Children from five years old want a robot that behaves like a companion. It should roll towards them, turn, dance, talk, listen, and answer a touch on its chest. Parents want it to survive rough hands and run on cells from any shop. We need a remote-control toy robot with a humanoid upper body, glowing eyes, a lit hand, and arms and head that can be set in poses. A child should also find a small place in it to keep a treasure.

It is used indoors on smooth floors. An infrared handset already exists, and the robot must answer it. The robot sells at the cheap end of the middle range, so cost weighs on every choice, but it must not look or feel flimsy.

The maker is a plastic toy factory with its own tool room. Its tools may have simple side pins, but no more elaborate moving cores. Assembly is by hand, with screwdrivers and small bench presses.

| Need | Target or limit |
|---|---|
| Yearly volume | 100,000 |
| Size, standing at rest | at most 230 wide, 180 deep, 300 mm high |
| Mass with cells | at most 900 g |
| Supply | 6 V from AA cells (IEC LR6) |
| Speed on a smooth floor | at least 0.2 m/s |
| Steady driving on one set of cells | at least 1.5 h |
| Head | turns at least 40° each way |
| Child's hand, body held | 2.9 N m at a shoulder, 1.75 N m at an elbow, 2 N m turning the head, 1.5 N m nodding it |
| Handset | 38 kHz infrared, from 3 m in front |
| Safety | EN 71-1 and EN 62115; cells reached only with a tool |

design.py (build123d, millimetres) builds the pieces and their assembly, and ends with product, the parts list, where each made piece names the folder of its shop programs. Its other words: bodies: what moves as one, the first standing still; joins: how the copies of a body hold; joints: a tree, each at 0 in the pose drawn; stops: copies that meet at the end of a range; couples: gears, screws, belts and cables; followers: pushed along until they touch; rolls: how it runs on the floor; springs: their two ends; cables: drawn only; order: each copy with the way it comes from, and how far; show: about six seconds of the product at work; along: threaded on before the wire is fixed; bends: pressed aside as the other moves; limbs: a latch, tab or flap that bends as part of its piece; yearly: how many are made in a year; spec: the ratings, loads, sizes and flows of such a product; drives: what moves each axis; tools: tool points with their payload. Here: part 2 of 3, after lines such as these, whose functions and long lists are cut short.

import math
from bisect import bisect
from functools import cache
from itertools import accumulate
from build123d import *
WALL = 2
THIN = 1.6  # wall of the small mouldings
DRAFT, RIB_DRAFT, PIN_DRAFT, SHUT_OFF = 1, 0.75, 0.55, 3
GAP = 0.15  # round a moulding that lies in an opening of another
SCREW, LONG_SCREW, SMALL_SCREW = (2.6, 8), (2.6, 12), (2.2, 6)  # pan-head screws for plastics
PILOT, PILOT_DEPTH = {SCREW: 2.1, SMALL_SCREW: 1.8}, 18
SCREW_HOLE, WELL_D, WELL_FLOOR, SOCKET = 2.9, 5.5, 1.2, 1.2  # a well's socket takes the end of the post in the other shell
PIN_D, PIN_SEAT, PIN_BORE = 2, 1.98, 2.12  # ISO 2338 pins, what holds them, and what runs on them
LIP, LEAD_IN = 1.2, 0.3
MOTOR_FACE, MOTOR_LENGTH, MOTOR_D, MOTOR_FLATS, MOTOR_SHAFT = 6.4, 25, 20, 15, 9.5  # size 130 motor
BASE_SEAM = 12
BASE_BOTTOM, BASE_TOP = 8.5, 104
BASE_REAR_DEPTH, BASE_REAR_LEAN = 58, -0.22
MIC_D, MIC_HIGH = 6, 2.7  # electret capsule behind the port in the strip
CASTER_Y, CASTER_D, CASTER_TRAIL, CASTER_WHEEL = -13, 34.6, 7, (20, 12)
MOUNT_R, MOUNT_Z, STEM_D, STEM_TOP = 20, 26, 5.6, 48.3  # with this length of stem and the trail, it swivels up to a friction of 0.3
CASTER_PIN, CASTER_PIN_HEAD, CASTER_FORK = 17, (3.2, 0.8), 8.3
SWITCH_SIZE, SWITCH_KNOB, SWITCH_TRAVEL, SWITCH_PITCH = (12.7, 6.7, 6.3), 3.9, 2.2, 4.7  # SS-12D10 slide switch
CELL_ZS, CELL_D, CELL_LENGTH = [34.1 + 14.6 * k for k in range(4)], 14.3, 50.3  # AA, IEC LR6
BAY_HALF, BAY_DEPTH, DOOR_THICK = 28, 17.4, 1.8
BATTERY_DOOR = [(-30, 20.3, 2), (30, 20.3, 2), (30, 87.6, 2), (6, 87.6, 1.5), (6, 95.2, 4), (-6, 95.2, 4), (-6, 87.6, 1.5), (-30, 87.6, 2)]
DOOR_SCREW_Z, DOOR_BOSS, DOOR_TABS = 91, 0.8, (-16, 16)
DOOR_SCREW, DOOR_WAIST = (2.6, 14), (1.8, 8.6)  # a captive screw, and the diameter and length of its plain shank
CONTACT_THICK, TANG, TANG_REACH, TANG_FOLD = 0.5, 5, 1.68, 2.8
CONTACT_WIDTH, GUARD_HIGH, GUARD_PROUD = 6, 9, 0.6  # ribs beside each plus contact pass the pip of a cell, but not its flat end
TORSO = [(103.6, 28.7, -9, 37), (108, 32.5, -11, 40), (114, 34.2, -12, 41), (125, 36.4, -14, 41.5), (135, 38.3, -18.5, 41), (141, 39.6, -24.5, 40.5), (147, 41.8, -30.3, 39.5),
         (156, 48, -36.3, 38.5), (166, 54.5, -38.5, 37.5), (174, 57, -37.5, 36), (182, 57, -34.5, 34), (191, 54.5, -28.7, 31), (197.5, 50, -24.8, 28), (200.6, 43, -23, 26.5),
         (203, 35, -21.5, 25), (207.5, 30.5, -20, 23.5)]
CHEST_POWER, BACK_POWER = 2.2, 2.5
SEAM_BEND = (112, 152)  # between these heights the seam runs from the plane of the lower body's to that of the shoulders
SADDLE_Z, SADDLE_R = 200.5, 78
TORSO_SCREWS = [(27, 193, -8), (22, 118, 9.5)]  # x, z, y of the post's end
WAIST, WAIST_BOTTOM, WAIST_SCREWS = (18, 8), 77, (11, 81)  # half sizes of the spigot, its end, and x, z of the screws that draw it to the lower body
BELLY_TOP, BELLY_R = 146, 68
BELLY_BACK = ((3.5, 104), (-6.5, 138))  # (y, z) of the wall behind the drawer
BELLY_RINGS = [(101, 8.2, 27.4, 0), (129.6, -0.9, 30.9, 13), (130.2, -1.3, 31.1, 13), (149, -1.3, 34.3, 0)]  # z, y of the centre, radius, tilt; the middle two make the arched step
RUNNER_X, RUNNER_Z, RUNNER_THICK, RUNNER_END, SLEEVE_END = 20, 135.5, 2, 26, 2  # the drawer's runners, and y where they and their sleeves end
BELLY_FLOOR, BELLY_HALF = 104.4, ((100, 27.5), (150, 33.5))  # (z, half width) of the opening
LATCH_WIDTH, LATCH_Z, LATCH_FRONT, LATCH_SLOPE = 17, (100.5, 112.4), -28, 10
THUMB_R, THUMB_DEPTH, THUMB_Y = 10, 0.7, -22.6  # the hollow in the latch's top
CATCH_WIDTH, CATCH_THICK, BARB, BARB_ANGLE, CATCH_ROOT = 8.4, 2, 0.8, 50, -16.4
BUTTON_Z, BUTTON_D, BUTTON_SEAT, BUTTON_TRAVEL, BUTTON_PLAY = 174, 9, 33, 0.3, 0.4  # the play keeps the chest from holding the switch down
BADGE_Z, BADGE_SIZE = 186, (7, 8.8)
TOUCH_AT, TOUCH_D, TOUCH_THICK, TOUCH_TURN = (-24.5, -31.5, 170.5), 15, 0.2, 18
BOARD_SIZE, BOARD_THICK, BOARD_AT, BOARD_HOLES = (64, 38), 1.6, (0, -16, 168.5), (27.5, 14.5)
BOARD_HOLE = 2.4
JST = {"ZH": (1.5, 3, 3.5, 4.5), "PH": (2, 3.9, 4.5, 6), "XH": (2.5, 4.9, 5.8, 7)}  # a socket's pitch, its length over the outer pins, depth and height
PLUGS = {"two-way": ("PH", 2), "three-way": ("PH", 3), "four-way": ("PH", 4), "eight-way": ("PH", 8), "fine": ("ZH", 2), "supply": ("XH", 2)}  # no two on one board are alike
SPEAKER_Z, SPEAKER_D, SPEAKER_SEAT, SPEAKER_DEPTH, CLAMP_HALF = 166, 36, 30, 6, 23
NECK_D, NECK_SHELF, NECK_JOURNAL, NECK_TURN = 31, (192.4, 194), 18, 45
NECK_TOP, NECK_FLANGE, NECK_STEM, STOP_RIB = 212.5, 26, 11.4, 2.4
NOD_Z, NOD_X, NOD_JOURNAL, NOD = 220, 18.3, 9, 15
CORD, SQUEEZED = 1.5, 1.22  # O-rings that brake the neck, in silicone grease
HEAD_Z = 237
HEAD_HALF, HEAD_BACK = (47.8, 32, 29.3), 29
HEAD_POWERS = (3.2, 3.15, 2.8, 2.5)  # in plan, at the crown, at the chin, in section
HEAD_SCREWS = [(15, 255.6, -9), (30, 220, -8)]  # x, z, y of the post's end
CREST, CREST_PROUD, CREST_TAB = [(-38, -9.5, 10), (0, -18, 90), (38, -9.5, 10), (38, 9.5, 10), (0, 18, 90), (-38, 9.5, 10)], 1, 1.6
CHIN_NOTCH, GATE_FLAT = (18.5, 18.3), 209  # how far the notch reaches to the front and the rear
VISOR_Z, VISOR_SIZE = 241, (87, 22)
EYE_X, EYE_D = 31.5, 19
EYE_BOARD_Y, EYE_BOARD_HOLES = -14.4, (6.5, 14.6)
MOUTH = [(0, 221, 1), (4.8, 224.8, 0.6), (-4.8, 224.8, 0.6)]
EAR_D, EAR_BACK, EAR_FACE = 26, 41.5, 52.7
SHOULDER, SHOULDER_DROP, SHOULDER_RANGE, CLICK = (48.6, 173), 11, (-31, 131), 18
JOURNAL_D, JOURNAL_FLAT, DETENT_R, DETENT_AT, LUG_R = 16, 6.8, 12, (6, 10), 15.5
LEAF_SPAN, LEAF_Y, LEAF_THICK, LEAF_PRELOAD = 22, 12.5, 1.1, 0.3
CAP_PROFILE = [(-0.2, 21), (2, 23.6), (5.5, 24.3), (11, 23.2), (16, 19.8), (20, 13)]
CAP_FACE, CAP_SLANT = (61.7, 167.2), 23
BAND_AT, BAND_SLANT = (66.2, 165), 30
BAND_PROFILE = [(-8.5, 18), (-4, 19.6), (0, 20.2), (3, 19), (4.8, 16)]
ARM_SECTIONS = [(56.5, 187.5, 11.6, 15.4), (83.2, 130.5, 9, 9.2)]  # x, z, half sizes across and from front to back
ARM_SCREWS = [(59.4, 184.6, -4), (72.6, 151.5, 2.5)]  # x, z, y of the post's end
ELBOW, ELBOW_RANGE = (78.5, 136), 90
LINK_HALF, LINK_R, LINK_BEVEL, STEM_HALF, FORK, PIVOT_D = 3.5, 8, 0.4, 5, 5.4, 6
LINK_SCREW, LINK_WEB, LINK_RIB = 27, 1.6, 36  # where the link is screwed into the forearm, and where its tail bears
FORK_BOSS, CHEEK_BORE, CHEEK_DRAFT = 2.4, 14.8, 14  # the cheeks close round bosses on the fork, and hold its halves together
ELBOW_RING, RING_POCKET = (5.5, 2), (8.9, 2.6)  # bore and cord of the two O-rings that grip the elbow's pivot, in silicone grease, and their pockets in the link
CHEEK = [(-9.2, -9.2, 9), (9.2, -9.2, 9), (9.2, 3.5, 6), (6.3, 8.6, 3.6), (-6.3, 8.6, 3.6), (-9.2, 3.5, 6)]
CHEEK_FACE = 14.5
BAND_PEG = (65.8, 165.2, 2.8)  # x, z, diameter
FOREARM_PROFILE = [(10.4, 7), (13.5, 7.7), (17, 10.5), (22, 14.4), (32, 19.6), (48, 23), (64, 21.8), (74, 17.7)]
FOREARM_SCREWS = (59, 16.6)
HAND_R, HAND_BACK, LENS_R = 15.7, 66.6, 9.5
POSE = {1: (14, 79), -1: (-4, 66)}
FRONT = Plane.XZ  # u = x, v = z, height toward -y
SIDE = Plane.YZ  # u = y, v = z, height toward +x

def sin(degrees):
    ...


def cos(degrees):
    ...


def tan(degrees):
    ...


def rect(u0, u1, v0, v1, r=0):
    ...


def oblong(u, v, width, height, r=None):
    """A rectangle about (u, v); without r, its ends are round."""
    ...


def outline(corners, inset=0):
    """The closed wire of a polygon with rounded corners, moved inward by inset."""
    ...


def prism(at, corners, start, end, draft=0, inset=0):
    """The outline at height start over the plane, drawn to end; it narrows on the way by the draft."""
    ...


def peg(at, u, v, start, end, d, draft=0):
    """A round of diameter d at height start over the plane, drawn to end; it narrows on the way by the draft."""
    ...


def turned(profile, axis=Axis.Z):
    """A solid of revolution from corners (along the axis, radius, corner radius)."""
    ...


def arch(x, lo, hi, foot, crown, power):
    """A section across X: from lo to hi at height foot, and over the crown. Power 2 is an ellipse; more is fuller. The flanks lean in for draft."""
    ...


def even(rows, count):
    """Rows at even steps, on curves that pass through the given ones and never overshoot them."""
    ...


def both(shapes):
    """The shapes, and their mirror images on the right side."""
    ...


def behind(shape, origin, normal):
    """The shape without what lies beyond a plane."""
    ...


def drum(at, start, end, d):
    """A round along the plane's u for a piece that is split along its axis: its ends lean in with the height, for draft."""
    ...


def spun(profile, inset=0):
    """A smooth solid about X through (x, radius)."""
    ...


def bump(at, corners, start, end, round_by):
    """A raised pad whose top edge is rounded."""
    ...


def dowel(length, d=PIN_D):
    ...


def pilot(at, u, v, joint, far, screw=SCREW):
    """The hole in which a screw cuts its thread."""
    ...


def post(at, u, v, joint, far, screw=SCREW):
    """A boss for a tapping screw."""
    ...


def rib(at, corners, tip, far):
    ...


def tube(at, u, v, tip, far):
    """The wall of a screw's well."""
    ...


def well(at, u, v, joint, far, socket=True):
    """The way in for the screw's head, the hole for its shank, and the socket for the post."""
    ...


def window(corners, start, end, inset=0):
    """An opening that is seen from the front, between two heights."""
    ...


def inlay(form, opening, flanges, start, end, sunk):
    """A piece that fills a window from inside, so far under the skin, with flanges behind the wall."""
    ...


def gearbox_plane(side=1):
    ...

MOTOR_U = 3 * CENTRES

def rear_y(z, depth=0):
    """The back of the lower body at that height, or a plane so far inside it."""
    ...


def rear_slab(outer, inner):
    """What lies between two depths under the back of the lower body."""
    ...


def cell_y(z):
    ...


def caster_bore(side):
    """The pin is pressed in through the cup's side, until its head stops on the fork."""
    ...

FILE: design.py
def make_caster_cup():
    r, axle, tip = CASTER_D / 2, CASTER_WHEEL[0] / 2, STEM_D / 2 - (STEM_TOP - LEAD_IN - MOUNT_Z) * tan(RIB_DRAFT)
    with BuildPart() as room:
        add([peg(Plane.XY, 0, 0, 0, MOUNT_Z - 4.2, CASTER_D - 5.2, DRAFT), prism(Plane.XY, rect(1 - CASTER_FORK, CASTER_FORK - 1, -19, 0), 0, MOUNT_Z - 4.2)])  # open where the wheel trails
        add(peg(Plane.XY, 0, 0, 0, STEM_TOP - PILOT_DEPTH - 1.5, 3.2, DRAFT))
        add(both([rib(Plane.XY, rect(CASTER_WHEEL[1] / 2 + 0.5, CASTER_FORK, -20, 20), axle - 3.4, 30)]), mode=Mode.SUBTRACT)
    with BuildPart() as part:
        add(turned([(2.5, 0, 0), (STEM_TOP, 0, 0), (STEM_TOP, tip - LEAD_IN, 0), (STEM_TOP - LEAD_IN, tip, 0), (MOUNT_Z, STEM_D / 2, 0), (MOUNT_Z, 3.7, 0), (MOUNT_Z - 2.4, 3.8, 0), (MOUNT_Z - 2.4, r - 0.4, 1),
                    (7.5, r, 0), (5, r - 0.1, 3), (2.5, r - 1.7, 0)]))
        add(room.part, mode=Mode.SUBTRACT)
        add([prism(Plane.XY, rect(-10, 10, -20, -10), 6.8, 0, -DRAFT), pilot(Plane.XY, 0, 0, STEM_TOP, MOUNT_Z - 2.8)], mode=Mode.SUBTRACT)
        add([caster_bore(side) for side in (1, -1)], mode=Mode.SUBTRACT)
    return part.part


def make_caster_pin():
    """Knurled under its head"""
    d, high = CASTER_PIN_HEAD
    with BuildPart() as part:
        add(dowel(CASTER_PIN + high))
        with Locations((0, 0, CASTER_PIN)):
            Cylinder(d / 2, high, align=(Align.CENTER, Align.CENTER, Align.MIN))
    return part.part


def make_caster_wheel():
    r, half = CASTER_WHEEL[0] / 2, CASTER_WHEEL[1] / 2
    with BuildPart() as part:
        with BuildSketch(Plane.XZ):
            with BuildLine():
                Polyline((r - 1.8, half), (r - 3, half), (r - 3.1, 1), (2.8, 1), (2.6, half), (PIN_BORE / 2, half), (PIN_BORE / 2, 0))
                mirror(about=Plane.XZ)
                ThreePointArc((r - 1.8, half), (r, 0), (r - 1.8, -half))
            make_face()
        revolve(axis=Axis.Z)
    return part.part


def make_battery_door():
    """Hooks in below and is screwed above; the screw cuts its way through the lug once, and then hangs in it by its waist"""
    foot = BATTERY_DOOR[0][1]
    with BuildPart() as part:
        add(prism(FRONT, BATTERY_DOOR, -28, -75) & rear_slab(0, DOOR_THICK))
        for x in DOOR_TABS:
            add(prism(SIDE, [(rear_y(z, depth), z, 0) for z, depth in ((foot - 2.2, 3.3), (foot + 2.6, 3.3), (foot + 2.6, 1), (foot, 1), (foot, WALL + 0.15), (foot - 2.2, WALL + 0.3))], x - 4, x + 4))
        add([prism(FRONT, oblong(x, (CELL_ZS[0] + CELL_ZS[-1]) / 2, 1.2, 52, 0), -28, -75) & rear_slab(1, DOOR_THICK + 0.7) for x in (-12, 12)])  # keep the cells down
        add(peg(FRONT, 0, DOOR_SCREW_Z, -rear_y(DOOR_SCREW_Z, 1), -rear_y(DOOR_SCREW_Z, -DOOR_BOSS), 7.4))
        add(peg(FRONT, 0, DOOR_SCREW_Z, -28, -75, PILOT[SCREW]), mode=Mode.SUBTRACT)
    return part.part


def contact_point(depth, z, r=0):
    """A corner of a battery contact, so far behind the bay's floor: x as the robot's y, y as its z, about the first cell's axis."""
    return rear_y(0, BAY_DEPTH) - cell_y(0) + 0.05 - depth + BASE_REAR_LEAN * z, z, r


def contact_outline(cells, reach):
    """A leg for each cell, with a tang that reaches through the bay's floor; the bridge between two legs passes over a guard rib."""
    pitch, half, wide, over = CELL_ZS[1] - CELL_ZS[0], TANG / 2 - 0.1, CONTACT_WIDTH / 2, -GUARD_HIGH - 0.4
    leg = [(0, wide), (0, half), (reach, half), (reach, -half), (0, -half), (0, -wide)]
    corners = [contact_point(-12.4, -wide, 2), contact_point(-12.4, pitch * (cells - 1) + wide, 2)]
    for k in range(cells - 1, -1, -1):
        corners += [contact_point(depth, pitch * k + z) for depth, z in leg]
        if k:
            corners += [contact_point(over, pitch * k - wide, 0.3), contact_point(over, pitch * (k - 1) + wide, 0.3)]
    return corners


def contact(cells):
    """Its tangs are folded over behind the floor after fitting, and take the wires"""
    pitch, half = CELL_ZS[1] - CELL_ZS[0], TANG / 2 - 0.1
    with BuildPart() as part:
        with BuildSketch():
            make_face(outline(contact_outline(cells, TANG_REACH + CONTACT_THICK)).edges())
        extrude(amount=CONTACT_THICK, dir=(0, 0, 1))
        add([prism(Plane.XY, [contact_point(TANG_REACH + depth, pitch * k + z) for depth, z, _ in rect(0, CONTACT_THICK, -half, half)], 0, TANG_FOLD) for k in range(cells)])
    return part.part


def make_bridge_contact():
    return contact(2)


def make_end_contact():
    return contact(1)


CONTACT_X = BAY_HALF - 0.25 - CONTACT_THICK  # the face that the cells meet
SPRING_FITTED, SPRING_FREE, SPRING_D, SPRING_WIRE = 2 * CONTACT_X - CELL_LENGTH, 7.5, 5.5, 0.5


def make_contact_spring():
    with BuildPart() as part:
        Cylinder(SPRING_D / 2, SPRING_FITTED, align=(Align.CENTER, Align.CENTER, Align.MIN))
        Hole(SPRING_D / 2 - SPRING_WIRE)
    return part.part


# ---------------------------------------------------------------- torso
BOARD = Plane(BOARD_AT, (-1, 0, 0), (0, 1, 0))
TOUCH = Plane(TOUCH_AT, (0, 0, 1), (sin(TOUCH_TURN), cos(TOUCH_TURN), -0.07))
BELLY_LEAN = (BELLY_BACK[1][0] - BELLY_BACK[0][0]) / (BELLY_BACK[1][1] - BELLY_BACK[0][1])
CATCH_Z = LATCH_Z[1] - CATCH_THICK


def shoulder_place(side=1):
    return Pos(side * SHOULDER[0], 0, SHOULDER[1]) * Rot(0, side * SHOULDER_DROP, 0)


def shoulder_plane(way):
    """On the seam through the left shoulder: u along its axis, the height toward the front (way -1) or the back (1)."""
    return Plane((SHOULDER[0], 0, SHOULDER[1]), (cos(SHOULDER_DROP), 0, -sin(SHOULDER_DROP)), (0, way, 0))


def belly_y(z, depth=0):
    """The wall behind the belly door at that height, or a plane so far behind its face."""
    return BELLY_BACK[0][0] + (z - BELLY_BACK[0][1]) * BELLY_LEAN + depth * math.hypot(1, BELLY_LEAN)


def torso_seam(z):
    return BASE_SEAM * min(max((SEAM_BEND[1] - z) / (SEAM_BEND[1] - SEAM_BEND[0]), 0), 1)


def past_seam(way):
    """All that belongs to the other shell."""
    return prism(SIDE, [(torso_seam(z), z, 0) for z in (70, *SEAM_BEND, 215)] + [(-way * 60, 215, 0), (-way * 60, 70, 0)], -70, 70)


@cache
def torso_loft(way, inset=0):
    rows, sections = [(z, half, front if way < 0 else back) for z, half, front, back in even(TORSO, 22)], []
    for k, (z, half, depth) in enumerate(rows):
        below, above = rows[max(k - 1, 0)], rows[min(k + 1, len(rows) - 1)]
        wide, deep = (inset * math.hypot(1, (above[i] - below[i]) / (above[0] - below[0])) for i in (1, 2))
        sections.append(arch(z, wide - half, half - wide, way * torso_seam(z) - 1.5 - abs(inset) / 2, way * depth - deep, CHEST_POWER if way < 0 else BACK_POWER))
    return Plane((0, 0, 0), (0, 0, 1), (0, way, 0)) * Solid.make_loft(sections)


def belly_recess(inset):
    (low, narrow), (high, wide) = BELLY_HALF
    sides = prism(FRONT, [(-narrow, low, 0), (narrow, low, 0), (wide, high, 0), (-wide, high, 0)], -8, 45, -DRAFT, -inset)
    return behind(sides & peg(FRONT, 0, BELLY_TOP - BELLY_R, -8, 45, 2 * (BELLY_R + inset), -DRAFT), (0, belly_y(0, inset), 0), (0, 1, -BELLY_LEAN))


def torso_form(way, inset=0):
    """The loft, with flats for the shoulders, the saddle of the neck, the floor and the belly's recess."""
    axis, lean = shoulder_plane(way), Vector(0, way * tan(DRAFT), 0)
    form = torso_loft(way, inset) - peg(FRONT, 0, SADDLE_Z + SADDLE_R, way * 4, -way * 45, 2 * (SADDLE_R + inset), -DRAFT)
    for side in (1, -1):
        flip = lambda v: (side * v.X, v.Y, v.Z)
        form = behind(form, flip(axis.origin - axis.x_dir * inset), flip(axis.x_dir + lean))
    form = behind(form, (0, BASE_SEAM, BASE_TOP + GAP + inset), lean + (0, 0, -1))
    return form - belly_recess(inset) if way < 0 else form


def torso_shell(way, fittings):
    """What both shells have: the wall, the shelf and stop for the neck, the bores of the shoulders, and half of the spigot that reaches down into the lower body."""
    (half, depth), waist = WAIST, Plane((0, BASE_SEAM, 0), (1, 0, 0), (0, way, 0))
    box = lambda x, z0, z1, reach, draft: prism(waist, rect(-x, x, way * -z0, way * -z1), -1, reach, draft)
    under = BASE_TOP - WALL - 0.1
    with BuildPart() as room:
        add(torso_form(way, WALL))
        add([rib(FRONT, rect(-19, 19, *NECK_SHELF), 0, -way * 40), rib(FRONT, rect(-STOP_RIB / 2, STOP_RIB / 2, NECK_SHELF[0] - 1.6, NECK_SHELF[0] + 0.5), -way * 10.3, -way * 40)], mode=Mode.SUBTRACT)
        add(both([rib(FRONT, rect(half - 1.5, half - 0.4, BASE_TOP, BASE_TOP + 8), -BASE_SEAM, -way * 45)]), mode=Mode.SUBTRACT)  # carry the spigot's sides up to the wall
        add(fittings, mode=Mode.SUBTRACT)
    with BuildPart() as part:
        add(torso_form(way))
        add(room.part, mode=Mode.SUBTRACT)
        add([box(half - GAP, WAIST_BOTTOM, BASE_TOP + 1.5, depth, DRAFT), box(half + 5, under - 2.4, under, 5, 4)])
        add([box(half - WALL, WAIST_BOTTOM - 1, BASE_TOP + 4, depth - THIN, DRAFT), past_seam(way)], mode=Mode.SUBTRACT)
        add(both([shoulder_place() * peg(SIDE, 0, 0, -WALL - 0.5, 1, JOURNAL_D + 0.3)]), mode=Mode.SUBTRACT)
        add([peg(Plane.XY, 0, 0, NECK_SHELF[0] - 0.3, NECK_SHELF[1] + 1, NECK_JOURNAL + 2 * SQUEEZED), peg(Plane.XY, 0, 0, NECK_SHELF[1] + 2, 210, NECK_D + 0.5)], mode=Mode.SUBTRACT)
    return part.part


def belly_rim(x):
    """The height of the drawer's arched rim."""
    return BELLY_TOP - BELLY_R + math.sqrt((BELLY_R - 0.25) ** 2 - x ** 2)


def runner_section(play=0):
    """It thins downward, for draft."""
    top, foot = RUNNER_THICK / 2 + play, RUNNER_THICK / 2 - 0.12 + play
    return [(RUNNER_X - foot, RUNNER_Z - play, 0), (RUNNER_X + foot, RUNNER_Z - play, 0), *((x, belly_rim(x) + (play or 1), 0) for x in (RUNNER_X + top, RUNNER_X - top))]


def badge_window():
    return oblong(0, BADGE_Z, *BADGE_SIZE)


@cache
def make_torso_front():
    (near, far), shoulder = DETENT_AT, shoulder_plane(-1)
    fittings = [post(FRONT, side * x, z, -y, 40 if z > BELLY_TOP else -belly_y(z, -1)) for x, z, y in TORSO_SCREWS for side in (1, -1)]
    fittings += [post(BOARD, u * BOARD_HOLES[0], v * BOARD_HOLES[1], 0, -25, SMALL_SCREW) for u in (1, -1) for v in (1, -1)]
    fittings += both([rib(shoulder, rect(-far - 1.8, -1, v * (LEAF_SPAN / 2 + 0.05), v * (LEAF_SPAN / 2 + 1.15)), LEAF_Y - 2, 40) - prism(shoulder, rect(-far - 0.1, 0.1 - near, -20, 20), LEAF_Y + LEAF_THICK, 0, -DRAFT) for v in (1, -1)])  # seats of the leaves
    back_stop = behind(rib(shoulder, rect(0.5 - near, -1, 10.3, 13.3), 0, 40), shoulder.origin, shoulder.z_dir * -cos(SHOULDER_RANGE[0]) - shoulder.y_dir * sin(SHOULDER_RANGE[0]))
    fittings += both([back_stop, rib(shoulder, rect(0.5 - near, -1, -14.6, -11.6), 0, 40)])  # the arms' lugs meet the ends of these ribs
    fittings += [peg(FRONT, 0, BUTTON_Z, BUTTON_SEAT + BUTTON_PLAY, 40, BUTTON_D + 3.4, -DRAFT), behind(peg(FRONT, *TOUCH_AT[::2], 20, 40, TOUCH_D + 1.5, -DRAFT), TOUCH.origin, TOUCH.z_dir)]
    fittings += both([rib(FRONT, rect(RUNNER_X - 2.6, RUNNER_X + 2.6, RUNNER_Z - 1.5, belly_rim(RUNNER_X) + 1.8), -SLEEVE_END, 12)])  # sleeves of the drawer's runners
    with BuildPart() as part:
        add(torso_shell(-1, fittings))
        add(both([post(FRONT, *WAIST_SCREWS, THIN - BASE_SEAM - WAIST[1], WAIST[1] - THIN - BASE_SEAM)]))
        add([peg(FRONT, 0, BUTTON_Z, BUTTON_SEAT - 1, 45, BUTTON_D + 0.3, -RIB_DRAFT), window(badge_window(), 25, 40)], mode=Mode.SUBTRACT)
        add(both([prism(FRONT, runner_section(0.15), -SLEEVE_END - 0.1, -belly_y(belly_rim(RUNNER_X), -1), 0.5, -0.1)]), mode=Mode.SUBTRACT)
        add(prism(FRONT, rect(-CATCH_WIDTH / 2 - 0.3, CATCH_WIDTH / 2 + 0.3, CATCH_Z - BARB - 0.5, LATCH_Z[1] + 0.05), -6, 3), mode=Mode.SUBTRACT)
    return part.part


@cache
def make_torso_rear():
    """Carries the speaker, and keeps the detents of the arms in place"""
    shoulder, screws = shoulder_plane(1), [(side * x, z, -y) for x, z, y in TORSO_SCREWS for side in (1, -1)]
    tubes = [tube(FRONT, x, z, joint + SOCKET, -45) for x, z, joint in screws]
    near, far = DETENT_AT
    keepers = both([rib(shoulder, rect(-far - 1, -near - 1, v * (DETENT_R + 0.5), v * (DETENT_R + 1.7)), 1.3 - LEAF_Y, 45) for v in (1, -1)])  # hold the leaves on their seats
    fittings = tubes + keepers + [post(FRONT, x, SPEAKER_Z, SPEAKER_DEPTH - SPEAKER_SEAT, -45) for x in (CLAMP_HALF, -CLAMP_HALF)]
    fittings += [peg(FRONT, 0, SPEAKER_Z, 2 - SPEAKER_SEAT, -45, SPEAKER_D + 2.4, -DRAFT).cut(peg(FRONT, 0, SPEAKER_Z, 0, -SPEAKER_SEAT, SPEAKER_D + 0.3), peg(FRONT, 0, SPEAKER_Z, 1 - SPEAKER_SEAT, -45, SPEAKER_D - 1.6, DRAFT))]
    fittings += both([rib(shoulder, rect(-far - 3.6, -far - 0.5, -0.6, 0.6), JOURNAL_D / 2 + 0.6, 45)])  # keep the rings on their journals
    with BuildPart() as part:
        add(torso_shell(1, fittings))
        add([fitting & past_seam(1) for fitting in tubes + keepers])
        add([cut for x, z, joint in screws for cut in well(FRONT, x, z, joint, -45)] + both([peg(FRONT, *WAIST_SCREWS, -BASE_SEAM, -45, SCREW_HOLE)]), mode=Mode.SUBTRACT)
        add([peg(FRONT, r * cos(360 * k / count), SPEAKER_Z + r * sin(360 * k / count), -SPEAKER_SEAT, -42, 2, -DRAFT) for r, count in ((0, 1), (6, 6), (12, 12)) for k in range(count)], mode=Mode.SUBTRACT)
    return part.part


def make_badge():
    chest = lambda inset: torso_loft(-1, inset)
    with BuildPart() as part:
        add(inlay(chest, badge_window(), [oblong(0, BADGE_Z, BADGE_SIZE[0] + 4, 4, 1)], 25, 40, -0.6))
        add(prism(FRONT, oblong(0, BADGE_Z, BADGE_SIZE[0] - 2.6, BADGE_SIZE[1] - 2.6, 1.6), 25, 40, DRAFT) & chest(0.9), mode=Mode.SUBTRACT)
    return part.part


def make_button():
    """Captive between the chest and the switch's plunger; z = 0 is the face of its flange."""
    r = BUTTON_D / 2
    with BuildPart() as part:
        add(turned([(6.4, 0, 0), (6.2, r - 0.1, 0.7), (0, r, 0), (0, r + 1.2, 0), (-1, r + 1.2, 0), (-1, r - 1.2, 0), (4.9, r - 1.3, 0), (4.9, 1.3, 0), (0, 1.2, 0), (0, 0, 0)]))
    return part.part


def make_touch_pad():
    """The electrode behind the chest"""
    with BuildPart() as part:
        Cylinder(TOUCH_D / 2, TOUCH_THICK, align=(Align.CENTER, Align.CENTER, Align.MIN))
    return part.part


def make_speaker_clamp():
    """A springy bar; its pad is drawn 0.5 into the speaker, on which it presses"""
    with BuildPart() as part:
        with BuildSketch():
            SlotCenterToCenter(2 * CLAMP_HALF, 8)
            with GridLocations(2 * CLAMP_HALF, 0, 2, 1):
                Circle(SCREW_HOLE / 2, mode=Mode.SUBTRACT)
        extrude(amount=THIN)
        add(peg(Plane.XY, 0, 0, 0, -0.5, 5, 20))
    return part.part


def main_board_outline():
    return oblong(0, 0, *BOARD_SIZE, 2), [(u * BOARD_HOLES[0], v * BOARD_HOLES[1]) for u in (1, -1) for v in (1, -1)]


def bare_board(corners, holes):
    with BuildPart() as part:
        add(prism(Plane.XY, corners, 0, BOARD_THICK))
        with Locations(*holes):
            Hole(BOARD_HOLE / 2)
    return part.part


def make_main_board():
    return bare_board(*main_board_outline())


def latch_form(inset=0):
    (low, high), back = LATCH_Z, 2 * inset - 16
    return prism(Plane.XY, [(-LATCH_WIDTH / 2, back, 0), (-LATCH_WIDTH / 2, LATCH_FRONT, 4.4), (LATCH_WIDTH / 2, LATCH_FRONT, 4.4), (LATCH_WIDTH / 2, back, 0)], low, high - inset, LATCH_SLOPE, inset)


DRAWER = Pos(0, 0, BELLY_FLOOR) * Rot(math.degrees(math.atan(-BELLY_LEAN)) + DRAFT, 0, 0)  # z leans with the drawer's walls


def belly_form(inset):
    cone = Solid.make_loft([Wire.make_circle(r - inset, Plane((0, y, z), (0, cos(tilt), -sin(tilt)), (0, sin(tilt), cos(tilt)))) for z, y, r, tilt in BELLY_RINGS], ruled=True)
    return behind(cone, (0, belly_y(0, -0.05 - inset), 0), (0, 1, -BELLY_LEAN))

@cache
def make_belly_door():
    """The drawer of the storage box: a tub that is open on top and hangs on two runners. The latch lies in the skirt under its floor."""
    (low, high), lean, own = LATCH_Z, -DRAWER.z_axis.direction.Y / DRAWER.z_axis.direction.Z, DRAWER.inverse()
    floor, foot = high + 0.05, BELLY_RINGS[0]
    skirt = Solid.make_loft([Wire.make_circle(26.6 - (z - foot[0]) * tan(DRAFT), Plane((0, foot[1] + 0.4 - (z - foot[0]) * lean, z), (0, 1, 0), (0, 0, 1))) for z in (foot[0], floor)], ruled=True)
    notch = prism(FRONT, [(side * (LATCH_WIDTH / 2 + 0.05 - (z - low) * tan(LATCH_SLOPE)), z, 0) for side, z in ((-1, low), (1, low), (1, floor), (-1, floor))], 15.8, 30)
    runner = behind(prism(FRONT, runner_section(), -RUNNER_END - 5, 8.5), (0, RUNNER_END, RUNNER_Z), (0, 1, 0.2))
    with BuildPart() as part:
        add(own * behind(belly_form(0), (0, BELLY_BACK[0][0], BELLY_FLOOR), (0, -tan(DRAFT), -1)))
        add([own * shape for shape in both([behind(runner, (0, RUNNER_END - 1, RUNNER_Z + 5), (0, 0.5, 1))])])  # its tip is cut back, to lead it in
        add(own * peg(FRONT, 0, BELLY_TOP - BELLY_R, -40, 45, 2 * (belly_rim(0) + BELLY_R - BELLY_TOP)), mode=Mode.INTERSECT)
        add([own * room for room in (behind(belly_form(THIN), (0, 0, floor + THIN), (0, 0, -1)), skirt, notch)], mode=Mode.SUBTRACT)
    return part.part


def make_latch():
    """The drawer's pull, a crossbar that lies behind its skirt, and the leg that clicks behind the wall of the box."""
    top, wall = LATCH_Z[1], belly_y(LATCH_Z[1], WALL) + 0.05
    with BuildPart() as part:
        add(latch_form())
        fillet(part.faces().sort_by(Axis.Z)[-1].edges().sort_by(Axis.Y)[:-1], 1.8)
        add([latch_form(CATCH_THICK), prism(Plane.XY, rect(-11, 11, -19.9, -10), 115, 90, SHUT_OFF)], mode=Mode.SUBTRACT)
        add(prism(SIDE, [(-20, CATCH_Z, 0), (wall + 4.5, CATCH_Z, 0), (wall + 4.5, top - 0.4, 0), (wall + 1.4, top + BARB, 0), (wall + BARB / tan(BARB_ANGLE), top + BARB, 0), (wall, top, 0), (-20, top, 0)], -CATCH_WIDTH / 2, CATCH_WIDTH / 2))
        add(prism(Plane.XY, rect(-10, 10, CATCH_ROOT - 1.8, CATCH_ROOT), CATCH_Z, top))
        add(peg(FRONT, 0, top + THUMB_R - THUMB_DEPTH, -THUMB_Y, -LATCH_FRONT, 2 * THUMB_R), mode=Mode.SUBTRACT)
    return part.part


# ---------------------------------------------------------------- neck and head
HEAD = Pos(0, 0, HEAD_Z)
EYE_BOARD = FRONT.offset(-EYE_BOARD_Y).shift_origin((0, EYE_BOARD_Y, VISOR_Z))


def make_neck_half():
    """The front half; the same piece turned round is the rear. O-rings on its three journals brake the head."""
    upright, across = Plane((0, 0, 0), (0, 0, 1), (0, -1, 0)), Plane((0, 0, NOD_Z), (1, 0, 0), (0, -1, 0))
    low, high = NECK_SHELF[0] - 0.1, NECK_SHELF[1] + 0.1
    tip = STOP_RIB / 2 / sin(NECK_TURN)
    gap = prism(Plane.XY, [(0, tip, 0), *((way * 25 * sin(NECK_TURN), tip - 25 * cos(NECK_TURN), 0) for way in (-1, 1))], 180, 200)
    with BuildPart() as room:
        add([drum(upright, high + THIN, NECK_TOP - THIN, NECK_D - 2 * THIN), drum(upright, 180, high - 0.3, NECK_JOURNAL - 2 * THIN), drum(upright, low, 230, 8), drum(across, THIN + 1 - NOD_X, NOD_X - 1 - THIN, 9.6)])
        add(both([peg(FRONT, 11, 203, 0, 20, 3.8, -DRAFT), rib(FRONT, rect(4.4, NECK_STEM / 2, high + 1, NECK_TOP - 1), 0, 20)]), mode=Mode.SUBTRACT)  # dowel bosses, and webs under the stem
    with BuildPart() as part:
        add([drum(upright, low - 2, low, NECK_FLANGE) - gap, drum(upright, low - 2.6, high + 1, NECK_JOURNAL), drum(upright, high, NECK_TOP, NECK_D), drum(upright, high + 1, NOD_Z, NECK_STEM)])
        add([drum(across, 0.95 - NOD_X, NOD_X - 0.95, 12.8), drum(across, -NOD_X - 1.5, NOD_X + 1.5, NOD_JOURNAL), *both([drum(across, NOD_X + 0.95, NOD_X + 2.4, 12.8)])])
        add([room.part, *both([drum(across, 10, 25, NOD_JOURNAL - 2 * THIN)]), peg(FRONT, 0, 200, 0, -5, 99), peg(FRONT, -11, 203, 0, 8, 2, DRAFT)], mode=Mode.SUBTRACT)
        add(peg(FRONT, 11, 203, 0, -2.5, 1.9, 2))
    return part.part


@cache
def head_form(way, inset=0):
    """The front (way -1) or the back (1) of the head, reaching a little past the seam; way 0 is its upper half."""
    (long, deep, high), (plan, crown, chin, power), sections = (size - inset for size in HEAD_HALF), HEAD_POWERS, []
    for t in (1.42 * k / 9 for k in range(-9, 10)):
        x = long * math.sin(t) * (1 + 0.22 * math.cos(t) ** 2)
        front, back, top, bottom = (size * (1 - abs(x / long) ** p) ** (1 / p) for size, p in ((deep, plan), (HEAD_BACK - inset, plan), (high, crown), (high, chin)))
        sections.append(arch(x, -bottom, top, -1 - abs(inset) / 4, front if way < 0 else back, power) if way else arch(x, -front, back, -1 - abs(inset) / 4, top, power))
    form = Solid.make_loft(sections)
    return HEAD * (form if not way else FRONT * form if way < 0 else (FRONT * form).mirror(FRONT))


def face_form(inset):
    return head_form(-1, inset)


def head_shell(way, fittings):
    """What both shells have: the wall, the cradles of the neck, and the notches for the neck, the ears and the crest."""
    half, reach = NECK_D / 2 + 0.6, CHIN_NOTCH[way > 0]
    with BuildPart() as room:
        add(head_form(way, WALL))
        add(both([rib(FRONT, rect(NOD_X - 0.75, NOD_X + 0.75, 200, NOD_Z + 7.2), 0, -way * 40) - peg(SIDE, 0, NOD_Z, 0, 30, NOD_JOURNAL + 2 * SQUEEZED)]) + fittings, mode=Mode.SUBTRACT)
    with BuildPart() as part:
        add(head_form(way))
        add(room.part, mode=Mode.SUBTRACT)
        add(peg(FRONT, 0, HEAD_Z, 0, way * 5, 120), mode=Mode.SUBTRACT)
        add([prism(Plane.XY, oblong(0, 0, 2 * half, 2 * reach), 200, NOD_Z - 3), prism(Plane.XY, CREST, HEAD_Z + 13, 275, inset=-0.1) - head_form(way, WALL + 0.4)], mode=Mode.SUBTRACT)
        add(both([peg(SIDE, 0, HEAD_Z, EAR_BACK, 55, EAR_D + 0.2)]), mode=Mode.SUBTRACT)
        add(rib(FRONT, rect(-half - 9, half + 9, 200, GATE_FLAT), way, -way * 20), mode=Mode.SUBTRACT)  # a flat on which the gate is trimmed
    return part.part


def head_screws():
    """x, z, the height of the post's end, and whether a socket takes it: the upper two clamp the crest's tabs."""
    return [(side * x, z, -y, bool(k)) for side in (1, -1) for k, (x, z, y) in enumerate(HEAD_SCREWS)]


@cache
def make_head_front():
    fittings = [post(FRONT, x, z, joint, 40) for x, z, joint, _ in head_screws()]
    fittings += [post(EYE_BOARD, u, v, BOARD_THICK, 25, SMALL_SCREW) for u, v in eye_board_outline()[1]]
    with BuildPart() as part:
        add(head_shell(-1, fittings))
        add([window(oblong(0, VISOR_Z, *VISOR_SIZE), 12, 38), window(MOUTH, 22, 33)], mode=Mode.SUBTRACT)
    return part.part


@cache
def make_head_rear():
    screws = [(x, z, joint if socket else joint - CREST_TAB, socket) for x, z, joint, socket in head_screws()]
    tubes = [tube(FRONT, x, z, joint + SOCKET * socket, -40) for x, z, joint, socket in screws]
    grooves = [rib(FRONT, rect(x0, x1, HEAD_Z - 18, HEAD_Z + 18), 0, -25) - peg(SIDE, 0, HEAD_Z, 0, 50, EAR_D - 3) for x0, x1 in ((EAR_BACK - 1.4, EAR_BACK - 0.25), (EAR_BACK + 1.45, 46))]  # hold the ears' flanges
    with BuildPart() as part:
        add(head_shell(1, tubes + both(grooves)))
        add([fitting.split(FRONT) for fitting in tubes])
        add(prism(FRONT, oblong(0, HEAD_Z + 28, 3.6, 8, 0), -10, -16.3, DRAFT), mode=Mode.SUBTRACT)  # clears the gate mark of the crest
        add([cut for x, z, joint, socket in screws for cut in well(FRONT, x, z, joint, -40, socket)], mode=Mode.SUBTRACT)
    return part.part


@cache
def make_crest():
    x, z, y = HEAD_SCREWS[0]
    with BuildPart() as part:
        add(prism(Plane.XY, CREST, HEAD_Z + 13, 275, RIB_DRAFT, -0.1) & head_form(0, -CREST_PROUD))
        add(head_form(0, 0.9).cut(*both([rib(Plane.XY, oblong(x, y + CREST_TAB / 2, 8, CREST_TAB - 0.1, 0), z - 4, 275)])), mode=Mode.SUBTRACT)
        add(both([peg(FRONT, x, z, -y - 3, -y + 1, SCREW_HOLE)]), mode=Mode.SUBTRACT)
    return part.part


@cache
def make_visor():
    low, high = VISOR_Z - VISOR_SIZE[1] / 2, VISOR_Z + VISOR_SIZE[1] / 2
    flanges = [rect(-15, 15, low - 2.2, low + 2), rect(20, 28, high - 0.6, high + 2), rect(-28, -20, high - 0.6, high + 2)]
    with BuildPart() as part:
        add(inlay(face_form, oblong(0, VISOR_Z, *VISOR_SIZE), flanges, 15, 35, 0.2))
        add(both([eye_tube(-0.05)]), mode=Mode.SUBTRACT)
    return part.part


def eye_tube(inset):
    return peg(FRONT, EYE_X, VISOR_Z, BOARD_THICK - EYE_BOARD_Y + 30 * min(inset, 0), 35, EYE_D + 0.3 - 2 * inset, RIB_DRAFT)


@cache
def make_left_eye():
    """A diffusing cup over the LED, with a sunken pupil."""
    with BuildPart() as part:
        add(eye_tube(0) & face_form(0))
        add(eye_tube(1.1) & face_form(WALL), mode=Mode.SUBTRACT)
        add(peg(FRONT, EYE_X, VISOR_Z, 20, 35, 8.6, -DRAFT) - face_form(0.6), mode=Mode.SUBTRACT)
    return part.part


def make_right_eye():
    return mirror(make_left_eye(), Plane.YZ)


def make_mouth():
    return inlay(face_form, MOUTH, [rect(-6.5, 6.5, MOUTH[1][1] - 2.4, MOUTH[1][1] - 1)], 22, 33, 0.6)


def make_ear():
    """z = 0 is the back of its flange."""
    r, face = EAR_D / 2, EAR_FACE - EAR_BACK
    with BuildPart() as part:
        add(turned([(face, 0, 0), (face - 0.2, r - 2.6, 0.8), (face - 2.4, r - 2.1, 0), (face - 3, r - 0.12, 1), (1.2, r, 0), (1.2, r + 1, 0), (0, r + 1, 0), (0, r - 1.4, 0),
                    (face - 4.3, r - 1.6, 0), (face - 3.9, r - 3.6, 0), (face - 1.7, r - 4, 0), (face - 1.6, 0, 0)]))
    return part.part


def eye_board_outline():
    (u, v), long, high = EYE_BOARD_HOLES, EYE_X + 6, 6.5
    return [(-long, -high, 3), (long, -high, 3), (long, high, 3), (u + 4, high, 1), (u + 4, v + 3.4, 2), (-u - 4, v + 3.4, 2), (-u - 4, high, 1), (-long, high, 3)], [(u, v), (-u, v)]


def make_eye_board():
    return bare_board(*eye_board_outline())


# ---------------------------------------------------------------- arms (the left one, hanging straight; the right is its mirror image)
ELBOW_PLANE = SIDE.offset(ELBOW[0]).shift_origin((ELBOW[0], 0, ELBOW[1]))
BAND = Pos(BAND_AT[0], 0, BAND_AT[1]) * Rot(0, BAND_SLANT, 0)
ARM_WAY = Vector(ARM_SECTIONS[1][0] - ARM_SECTIONS[0][0], 0, ARM_SECTIONS[1][1] - ARM_SECTIONS[0][1]).normalized()
FLAT_TURN = 40  # where the journal's flat lies, from the top by way of the back
FORK_GAP = LINK_HALF + 0.1
FORK_R = LINK_R + 0.2
FORK_EYE = [(-FORK_R, -FORK_R, FORK_R - 0.02), (FORK_R, -FORK_R, FORK_R - 0.02), (FORK_R, STEM_HALF + 1, 0), (-FORK_R, STEM_HALF + 1, 0)]
LUG_TURN = 180 - SHOULDER_RANGE[1]  # the stop's lug reaches from the top to there


def cap_plane(way=0, inset=0):
    """The slanted face on which the band lies."""
    normal = Vector(cos(CAP_SLANT), way * tan(SHUT_OFF), -sin(CAP_SLANT))
    return Vector(CAP_FACE[0], 0, CAP_FACE[1]) - normal * inset, normal


def limb(inset):
    """The upper arm below the cap; its top is cut back to pass under the band."""
    form = Solid.make_loft([Wire.make_ellipse(deep - inset, wide - inset, Plane((x, 0, z), (0, 1, 0), ARM_WAY)) for x, z, wide, deep in ARM_SECTIONS], ruled=True)
    return form - BAND * (peg(SIDE, 0, 0, -30, 4, 90) & prism(Plane.XY, rect(-40, 40, -40, 40), 0, 50)).cut(peg(SIDE, 0, -8, -31, 5, 2 * (21 - inset)))


def arm_form(way, inset):
    axis = shoulder_plane(way)
    cap = behind(shoulder_place() * spun(CAP_PROFILE, inset), axis.origin + axis.x_dir * (0.2 + inset), axis.z_dir * tan(RIB_DRAFT) - axis.x_dir)
    arm = behind(limb(inset), *(v * k for v, k in zip(cap_plane(0, 3), (1, -1))))
    return [behind(cap, *cap_plane(way, inset)), arm]


def upper_arm(way, fittings):
    """What both halves have: the shoulder's cap and journal, the limb, and the fork of the elbow."""
    axis, fork, (near, far) = shoulder_plane(way), Plane((ELBOW[0], 0, ELBOW[1]), (1, 0, 0), (0, way, 0)), DETENT_AT
    across = lambda x0, x1, z0, z1, draft: prism(fork, rect(x0, x1, -way * z0, -way * z1), -1, 20, draft)
    top = CHEEK[3][1]
    with BuildPart() as room:
        add(arm_form(way, THIN))
        add([across(-20, 20, -20, top + THIN, -DRAFT), *fittings], mode=Mode.SUBTRACT)
        add([drum(axis, -far - 1, 4, JOURNAL_D - 5), drum(fork, -FORK_GAP - 0.25, FORK_GAP + 0.25, 2 * LINK_R + 0.7) - across(-20, 20, -20, STEM_HALF - 0.8, -DRAFT), across(-LINK_HALF + 0.6, LINK_HALF - 0.6, 0, top + 3, DRAFT) & peg(ELBOW_PLANE, 0, top, -5, 5, 13)])
    with BuildPart() as part:
        add(arm_form(way, 0))
        add([across(-20, 20, -20, STEM_HALF - 0.13, -DRAFT), across(FORK, 20, 0, top + 0.05, -RIB_DRAFT), across(-20, -FORK, 0, top + 0.05, -RIB_DRAFT)], mode=Mode.SUBTRACT)
        for side in (1, -1):
            eye = Plane(ELBOW_PLANE.origin, (0, side, 0), (side, 0, 0))
            add(prism(eye, FORK_EYE, 0, FORK) & across(side * FORK_GAP, side * (FORK - 0.02), -20, 20, RIB_DRAFT))
            add(peg(eye, 0, 0, FORK - 0.5, FORK + FORK_BOSS - 0.1, CHEEK_BORE + 0.15, CHEEK_DRAFT) & across(-FORK - FORK_BOSS + 0.15, FORK + FORK_BOSS - 0.15, -20, 20, RIB_DRAFT))
        add([drum(axis, -far, 1, JOURNAL_D), drum(axis, 0.1 - near, -WALL - 0.4, JOURNAL_D + 4)])
        add(room.part, mode=Mode.SUBTRACT)
        add([peg(ELBOW_PLANE, 0, 0, -9, 9, PIVOT_D + 0.15), peg(FRONT, 70, 165, 0, way * 30, 120), peg(FRONT, *BAND_PEG[:2], -way * 8, -way * 16, BAND_PEG[2] + 0.15)], mode=Mode.SUBTRACT)
    return part.part


@cache
def make_left_arm_front():
    posts = [post(FRONT, x, z, -y, 25) for x, z, y in ARM_SCREWS]
    with BuildPart() as part:
        add(upper_arm(-1, posts))
        add(posts[1].split(FRONT, Keep.BOTTOM))
    return part.part


@cache
def make_left_arm_rear():
    flat = shoulder_place() * Rot(-FLAT_TURN, 0, 0) * prism(Plane.XY, rect(-DETENT_AT[1] - 1, -DETENT_AT[0], -8, 8), JOURNAL_FLAT, 10)
    sector = [(0, 0, 0), (30 * sin(LUG_TURN), 30 * cos(LUG_TURN), 0), (0, 30, 0)]
    lug = drum(shoulder_plane(1), 0.1 - DETENT_AT[0], -WALL - 0.4, 2 * LUG_R) & shoulder_place() * prism(SIDE, sector, -9, 0)
    tubes = [tube(FRONT, x, z, SOCKET - y, -25) for x, z, y in ARM_SCREWS]
    with BuildPart() as part:
        add(upper_arm(1, tubes))
        add(tubes[0].split(FRONT))
        add(lug - shoulder_place() * peg(SIDE, 0, 0, -9, 0, JOURNAL_D + 1))
        add([flat] + [cut for x, z, y in ARM_SCREWS for cut in well(FRONT, x, z, -y, -25)], mode=Mode.SUBTRACT)
    return part.part


def make_right_arm_front():
    return mirror(make_left_arm_front(), Plane.YZ)


def make_right_arm_rear():
    return mirror(make_left_arm_rear(), Plane.YZ)


@cache
def make_left_band_half():
    """The front of the left arm's band, and turned round the back of the right one's. Its peg is cemented in the arm's wall."""
    origin, normal = cap_plane(-1, -0.03)
    face, seam = BAND_PROFILE[-1][0], Plane((0, 0, 0), (1, 0, 0), (0, -1, 0))
    with BuildPart() as part:
        add(behind(BAND * (spun(BAND_PROFILE) & prism(seam, rect(-12, face - 0.02, -25, 25), 0, 25, DRAFT)), origin, -normal))
        add([BAND * (spun(BAND_PROFILE, THIN) & prism(seam, rect(-12, face - THIN, -25, 25), -1, 25, DRAFT)), limb(-0.05)], mode=Mode.SUBTRACT)
        add(peg(FRONT, *BAND_PEG[:2], 10, 19.2, BAND_PEG[2] - 0.1, -RIB_DRAFT))
    return part.part


def make_right_band_half():
    return mirror(make_left_band_half(), Plane.YZ)


def make_detent_ring():
    """Keyed by the journal's flat, which lies on -x"""
    with BuildSketch() as bore:
        Circle(JOURNAL_D / 2 - 0.04)
        with Locations((-JOURNAL_FLAT - 2, 0)):
            Rectangle(4, JOURNAL_D, mode=Mode.SUBTRACT)
    with BuildPart() as part:
        with BuildSketch():
            Circle(DETENT_R)
            with PolarLocations(DETENT_R + 0.55, round(360 / CLICK)):
                Rectangle(2, 2, rotation=45, mode=Mode.SUBTRACT)
            add(bore.sketch, mode=Mode.SUBTRACT)
        extrude(amount=DETENT_AT[1] - DETENT_AT[0])
    return part.part


def make_detent_leaf():
    """A beam whose nose clicks over the ring; it is drawn into the notch by its preload. y = 0 is the shoulder's axis"""
    end, back, nose = LEAF_SPAN / 2 + 1.4, LEAF_Y + LEAF_THICK, DETENT_R - 0.87 - LEAF_PRELOAD
    half = [(LEAF_Y - nose, LEAF_Y, 0.5), (end - 1.6, LEAF_Y, 0), (end - 1.4, LEAF_Y - 1.3, 0.4), (end + 1.1, LEAF_Y - 1.3, 0.4), (end + 1.1, back + 0.7, 0.6), (end, back + 0.7, 0.3), (end, back, 0)]
    with BuildPart() as part:
        add(prism(Plane.XY, [(0, nose, 0.5), *half, *((-x, y, r) for x, y, r in half[::-1])], 0, DETENT_AT[1] - DETENT_AT[0], RIB_DRAFT))
    return part.part


def cheek():
    """The elbow's grey cheeks, from the fork's face outward."""
    face = CHEEK_FACE - FORK
    with BuildPart() as part:
        add(prism(Plane.XY, CHEEK, 0, face - 2.6, CHEEK_DRAFT))
        fillet(part.faces().sort_by(Axis.Z)[-1].edges(), 0.7)
        add(turned([(face - 3, 0, 0), (face, 0, 0), (face, 5.8, 0.6), (face - 3, 6.1, 0)]))
        add(peg(Plane.XY, 0, 0, 0, face - 4.1, CHEEK_BORE, CHEEK_DRAFT), mode=Mode.SUBTRACT)
    return part.part


def make_outer_cheek():
    """Its post is the elbow's pivot, on whose end the screw draws the inner cheek."""
    face, tip = CHEEK_FACE - FORK, -2 * FORK - FORK_BOSS
    with BuildPart() as part:
        add(cheek())
        add(peg(Plane.XY, 0, 0, face - 2, tip, PIVOT_D + 0.2, RIB_DRAFT))
        chamfer(part.faces().sort_by(Axis.Z)[0].edges(), 0.5)  # leads into the fork and opens the O-rings
        add([pilot(Plane.XY, 0, 0, tip, face - 2), turned([(face - 0.5, 0, 0), (face - 0.5, 4, 0), (face + 0.1, 4.5, 0), (face + 0.1, 0, 0)])], mode=Mode.SUBTRACT)
    return part.part


def make_inner_cheek():
    face = CHEEK_FACE - FORK
    with BuildPart() as part:
        add(cheek())
        add(peg(Plane.XY, 0, 0, face - 4, FORK_BOSS, PIVOT_D + 3, DRAFT))
        add(well(Plane.XY.reverse(), 0, 0, -FORK_BOSS, -face, False), mode=Mode.SUBTRACT)
    return part.part


def make_elbow_link():
    """Its stem and heel are the elbow's stops, an O-ring lies sunk in each face of its hub, and a groove takes the hand's wires. Either face fits the forearm's post. x along the forearm, y toward its upper side."""
    (pocket, depth), top, floor, edge = RING_POCKET, LINK_HALF + 1, -0.5, LINK_HALF - LINK_BEVEL
    lean = 2 * edge * tan(DRAFT)
    layers = ((-LINK_HALF, LINK_BEVEL), (-edge, 0), (edge, lean), (LINK_HALF, lean + LINK_BEVEL))  # bevels lead it into the fork
    slab = lambda corners: Solid.make_loft([Plane.XY.offset(z) * outline(corners, inset) for z, inset in layers], ruled=True)
    side = ((0, STEM_HALF), (LINK_SCREW - 8, STEM_HALF), (LINK_SCREW - 3, STEM_HALF + 1.4), (LINK_SCREW + 3, STEM_HALF + 1.4), (LINK_RIB - 1, STEM_HALF), (LINK_RIB + 3, STEM_HALF))
    with BuildPart() as room:
        add([peg(Plane.XY, 0, 0, floor, top, 2 * LINK_R - 2.8, -DRAFT), Rot(0, 0, 135) * prism(Plane.XY, rect(0, 12, -1.4, 1.4), floor, top, -DRAFT)])
        add([prism(Plane.XY, rect(*ends, -1.6, 1.6), floor, top, -DRAFT) for ends in ((0, LINK_SCREW - 4.5), (LINK_SCREW + 4.5, LINK_RIB + 1))])
        add(peg(Plane.XY, 0, 0, -1, top, pocket + 2, DRAFT), mode=Mode.SUBTRACT)
    with BuildPart() as part:
        add(turned([(-LINK_HALF, 0, 0), *((z, LINK_R - inset, 0) for z, inset in layers), (LINK_HALF, 0, 0)]))
        add([slab([(x, way * y, 0) for way in (1, -1) for x, y in side[::way]]), slab([(-STEM_HALF, 0, 0), (-STEM_HALF, -LINK_R - 0.4, 0.8), (0, -LINK_R + 0.3, 0), (0, 0, 0)])])
        add([room.part, peg(Plane.XY, 0, 0, -LINK_HALF, LINK_HALF, PIVOT_D + 0.3, RIB_DRAFT), *(peg(Plane.XY, 0, 0, way * (LINK_HALF - depth), way * top, pocket) for way in (1, -1))], mode=Mode.SUBTRACT)
        add([peg(Plane.XY, LINK_SCREW, 0, way * LINK_WEB / 2, way * top, 2 * SCREW[0] + 0.2, -DRAFT) for way in (1, -1)] + [peg(Plane.XY, LINK_SCREW, 0, -1, 1, SCREW_HOLE)], mode=Mode.SUBTRACT)
    return part.part


def link_notch(up, start, end):
    return prism(up, rect(start, end, -STEM_HALF - 0.12, STEM_HALF + 0.12), -1, LINK_HALF + 0.05, DRAFT)


def forearm(way, fittings):
    """Half of the forearm, above (way 1) or below the seam: ribs hold the claws' flange, and the link passes through a notch in the end wall."""
    up, start, end = Plane((0, 0, 0), (1, 0, 0), (0, 0, way)), FOREARM_PROFILE[0][0], FOREARM_PROFILE[-1][0]
    flange = (HAND_BACK - 1.4, HAND_BACK)
    ribs = [rib(up, rect(x, x + 1.1, -25, 25), 0, 25) - peg(SIDE, 0, 0, 50, 80, 2 * HAND_R + 0.1) for x in (flange[0] - 1.4, flange[1] + 0.3)]
    keys = [rib(up, rect(flange[0] - 1, flange[1] + 1, side * (HAND_R + 1.3), side * 25), 0, 25) for side in (1, -1)]
    with BuildPart() as room:
        add(behind(spun(FOREARM_PROFILE, THIN), (start + THIN, 0, 0), (-1, 0, way * tan(DRAFT))))
        add([*ribs, *keys, *fittings], mode=Mode.SUBTRACT)
    with BuildPart() as part:
        add(spun(FOREARM_PROFILE) & prism(up, rect(start + 0.01, end - 0.01, -30, 30), 0, 30, RIB_DRAFT))
        add(room.part, mode=Mode.SUBTRACT)
        add([peg(SIDE, 0, 0, end - 4, end + 1, 2 * HAND_R + 0.1), link_notch(up, 0, start + 4)], mode=Mode.SUBTRACT)
    return part.part


@cache
def make_forearm_outer():
    """The link is screwed to it between the end wall and a rib, so that no load on the hand prises the seam."""
    x, y = FOREARM_SCREWS
    cradle = rib(Plane.XY, rect(LINK_RIB, LINK_RIB + 1.2, -25, 25), 0, 25) - link_notch(Plane.XY, LINK_RIB - 2, LINK_RIB + 3)
    posts = [post(Plane.XY, x, side * y, -2, 25) for side in (1, -1)]
    with BuildPart() as part:
        add(forearm(1, [*posts, cradle, post(Plane.XY, LINK_SCREW, 0, LINK_WEB / 2, 25)]))
        add([fitting.split(Plane.XY, Keep.BOTTOM) for fitting in posts])
    return part.part


@cache
def make_forearm_inner():
    x, y = FOREARM_SCREWS
    with BuildPart() as part:
        add(forearm(-1, [tube(Plane.XY, x, side * y, SOCKET - 2, -25) for side in (1, -1)]))
        add([cut for side in (1, -1) for cut in well(Plane.XY, x, side * y, -2, -25)], mode=Mode.SUBTRACT)
    return part.part


def make_claws():
    """The hand: three claws in a cup round the lens. z = 0 is the front of its flange, and one claw lies on x."""
    finger = lambda inset, start, end, r: bump(Plane.XY, oblong(10.6, 0, 9.6 - 2 * inset, 8.2 - 2 * inset), start, end, r)
    with BuildPart() as part:
        add(turned([(-1.4, LENS_R, 0), (3, LENS_R + 0.3, 1), (3, LENS_R + 2.9, 1), (0, LENS_R + 3.3, 0), (0, HAND_R - 1.3, 0), (6.8, HAND_R - 1.15, 0), (6.8, HAND_R - 0.15, 0), (0, HAND_R - 0.03, 0), (0, HAND_R + 2.2, 0), (-1.4, HAND_R + 2.2, 0)]))
        add([Rot(0, 0, angle) * finger(0, -1.4, 8.8, 3.2) for angle in (0, 120, 240)])
        add([Rot(0, 0, angle) * finger(1.4, -1.5, 7.4, 1.9) for angle in (0, 120, 240)], mode=Mode.SUBTRACT)
        with GridLocations(2 * HAND_R + 6, 0, 2, 1):
            Box(4, 30, 5, mode=Mode.SUBTRACT)  # flats that key it
    return part.part


def make_hand_lens():
    """z = 0 is its back; the bead takes a 5 mm LED."""
    with BuildPart() as part:
        add(turned([(0, 2.55, 0), (0, LENS_R + 1.6, 0), (1.4, LENS_R + 1.6, 0), (1.4, 5.7, 0), (3, 5.3, 0.6), (3, 4, 0), (9.4, 3.8, 3.4), (9.4, 0, 0), (8, 0, 0), (8, 2.55, 2)]))
    return part.part


# ---------------------------------------------------------------- bought parts
UP = (Align.CENTER, Align.CENTER, Align.MIN)
DOWN = (Align.CENTER, Align.CENTER, Align.MAX)
MOTOR_TABS = [(7, 3), (7, -3)]
PLUG_GRIP, SWITCH_BODY, PLUNGER_TOP = 2, 3.6, 17


def tapping_screw(size):
    d, length = size
    head, high = {SCREW[0]: (4.9, 2.16), SMALL_SCREW[0]: (4.2, 1.83)}[d]
    with BuildPart() as part:
        add(turned([(-length, 0, 0), (high, 0, 0), (high, head / 2, high / 2), (0, head / 2, 0), (0, d / 2, 0), (0.8 * d - length, d / 2, 0), (-length, 0.15 * d, 0)]))
        with Locations((0, 0, high)):
            for angle in (0, 90):
                Box(d, 0.6, high, rotation=(0, 0, angle), mode=Mode.SUBTRACT)
    return part.part


def captive_screw():
    d, length = DOOR_WAIST
    return tapping_screw(DOOR_SCREW) - (peg(Plane.XY, 0, 0, 0, -length, DOOR_SCREW[0] + 1) - peg(Plane.XY, 0, 0, 0, -length, d))


def motor_can():
    with BuildPart() as part:
        Cylinder(MOTOR_D / 2, MOTOR_LENGTH, align=DOWN)
        Box(MOTOR_FLATS, MOTOR_D, MOTOR_LENGTH, align=DOWN, mode=Mode.INTERSECT)
        add([peg(Plane.XY, 0, 0, 0, 1.6, 6), peg(Plane.XY, 0, 0, -MOTOR_LENGTH, -MOTOR_LENGTH - 2, 10)])
        with Locations(*[(u, v, -MOTOR_LENGTH) for u, v in MOTOR_TABS]):
            Box(0.4, 1.6, 2.5, align=DOWN)
        Hole(1.03)
    return part.part


def motor_rotor():
    return peg(Plane.XY, 0, 0, -MOTOR_LENGTH - 2, MOTOR_SHAFT, 2)


def cell():
    return turned([(0, 0, 0), (CELL_LENGTH, 0, 0), (CELL_LENGTH, 2.55, 0), (49.1, 2.55, 0), (49.1, CELL_D / 2, 0), (0, CELL_D / 2, 0)])


def slide_switch():
    with BuildPart() as part:
        Box(*SWITCH_SIZE, align=UP)
        with GridLocations(SWITCH_PITCH, 0, 3, 1):
            Box(0.8, 1.2, SWITCH_SIZE[2] + 4, align=UP)
        Box(SWITCH_KNOB + SWITCH_TRAVEL, SWITCH_KNOB + 0.1, 2, align=UP, mode=Mode.SUBTRACT)
    return part.part


def switch_knob():
    return prism(Plane.XY, oblong(SWITCH_TRAVEL / 2, 0, SWITCH_KNOB, SWITCH_KNOB, 0), -5, 1.95)


def tact_switch():
    with BuildPart() as part:
        Box(6, 6, SWITCH_BODY, align=UP)
        add(peg(Plane.XY, 0, 0, 1.5 - BUTTON_TRAVEL, 4, 3.55), mode=Mode.SUBTRACT)
    return part.part


def tact_plunger():
    return peg(Plane.XY, 0, 0, 1.5, PLUNGER_TOP, 3.5)


def housing(kind):
    """A socket's length, depth and height."""
    series, ways = PLUGS[kind]
    pitch, ends, depth, high = JST[series]
    return pitch * (ways - 1) + ends, depth, high


def plug_nose(kind, grow=0):
    """What goes into the socket; a rib on one side keys it."""
    length, depth, high = housing(kind)
    return prism(Plane.XY, oblong(0, 0.2, length - 1.1 + grow, depth - 1.5 + grow, 0), 1.5, high) + prism(Plane.XY, oblong(0, 0.75 - depth / 2, 1.4 + grow, 1.5, 0), 1.5, high)


def plug(kind):
    length, depth, high = housing(kind)
    return plug_nose(kind) + prism(Plane.XY, oblong(0, 0, length - 0.1, depth, 0), high, high + PLUG_GRIP)


def socket(kind):
    length, depth, high = housing(kind)
    return prism(Plane.XY, oblong(0, 0, length, depth, 0), 0, high) - plug_nose(kind, -0.04)


def microphone():
    return peg(Plane.XY, 0, 0, 0, -MIC_HIGH, MIC_D)


def speaker():
    return turned([(0, SPEAKER_D / 2, 0), (2.4, SPEAKER_D / 2, 0), (3.4, 9, 0), (SPEAKER_DEPTH, 9, 0), (SPEAKER_DEPTH, 0, 0), (1, 0, 0), (1.8, 7, 0), (0, SPEAKER_D / 2 - 1.5, 0)])


def led():
    with BuildPart() as part:
        add(turned([(0, 0, 0), (8.6, 0, 0), (8.6, 2.5, 2.4), (1, 2.5, 0), (1, 2.9, 0), (0, 2.9, 0)]))
        with GridLocations(2.5, 0, 2, 1):
            Box(0.5, 0.5, 4, align=DOWN)
    return part.part


def o_ring(bore, cord=CORD):
    return Torus((bore + cord) / 2, cord / 2)


def washer():
    return peg(Plane.XY, 0, 0, 0, 0.5, 7) - peg(Plane.XY, 0, 0, 0, 0.5, 3.2)


# ---------------------------------------------------------------- places
SIDES = {"left": 1, "right": -1}


def at(origin, z_dir, x_dir=None):
    return Plane(origin=origin, x_dir=x_dir, z_dir=z_dir).location


def flipped(plane, side):
    """The place of a plane's mirror image, for a piece that is mirrored too, or round."""
    flip = lambda v: Vector(side * v.X, v.Y, v.Z)
    return at(flip(plane.origin), flip(plane.z_dir), flip(plane.x_dir) * side)


def gearbox(side, u=0, w=0):
    return gearbox_plane(side).location * Pos(u, 0, w)


def motor(side):
    return gearbox(side, MOTOR_U, MOTOR_FACE) * Rot(180, 0, 0)


def arm(side):
    return shoulder_place(side) * Rot(-POSE[side][0], 0, 0) * shoulder_place(side).inverse()


def elbow(side):
    """x along the forearm, y toward its upper side."""
    return arm(side) * Pos(side * ELBOW[0], 0, ELBOW[1]) * Rot(-POSE[side][1], 0, 0) * at((0, 0, 0), (-1, 0, 0), (0, 0, -1))


def fore(side):
    return elbow(side) * Rot(90 + 90 * side, 0, 0)


def hand(side, depth=0):
    return fore(side) * at((HAND_BACK - depth, 0, 0), (1, 0, 0), (0, 1, 0))
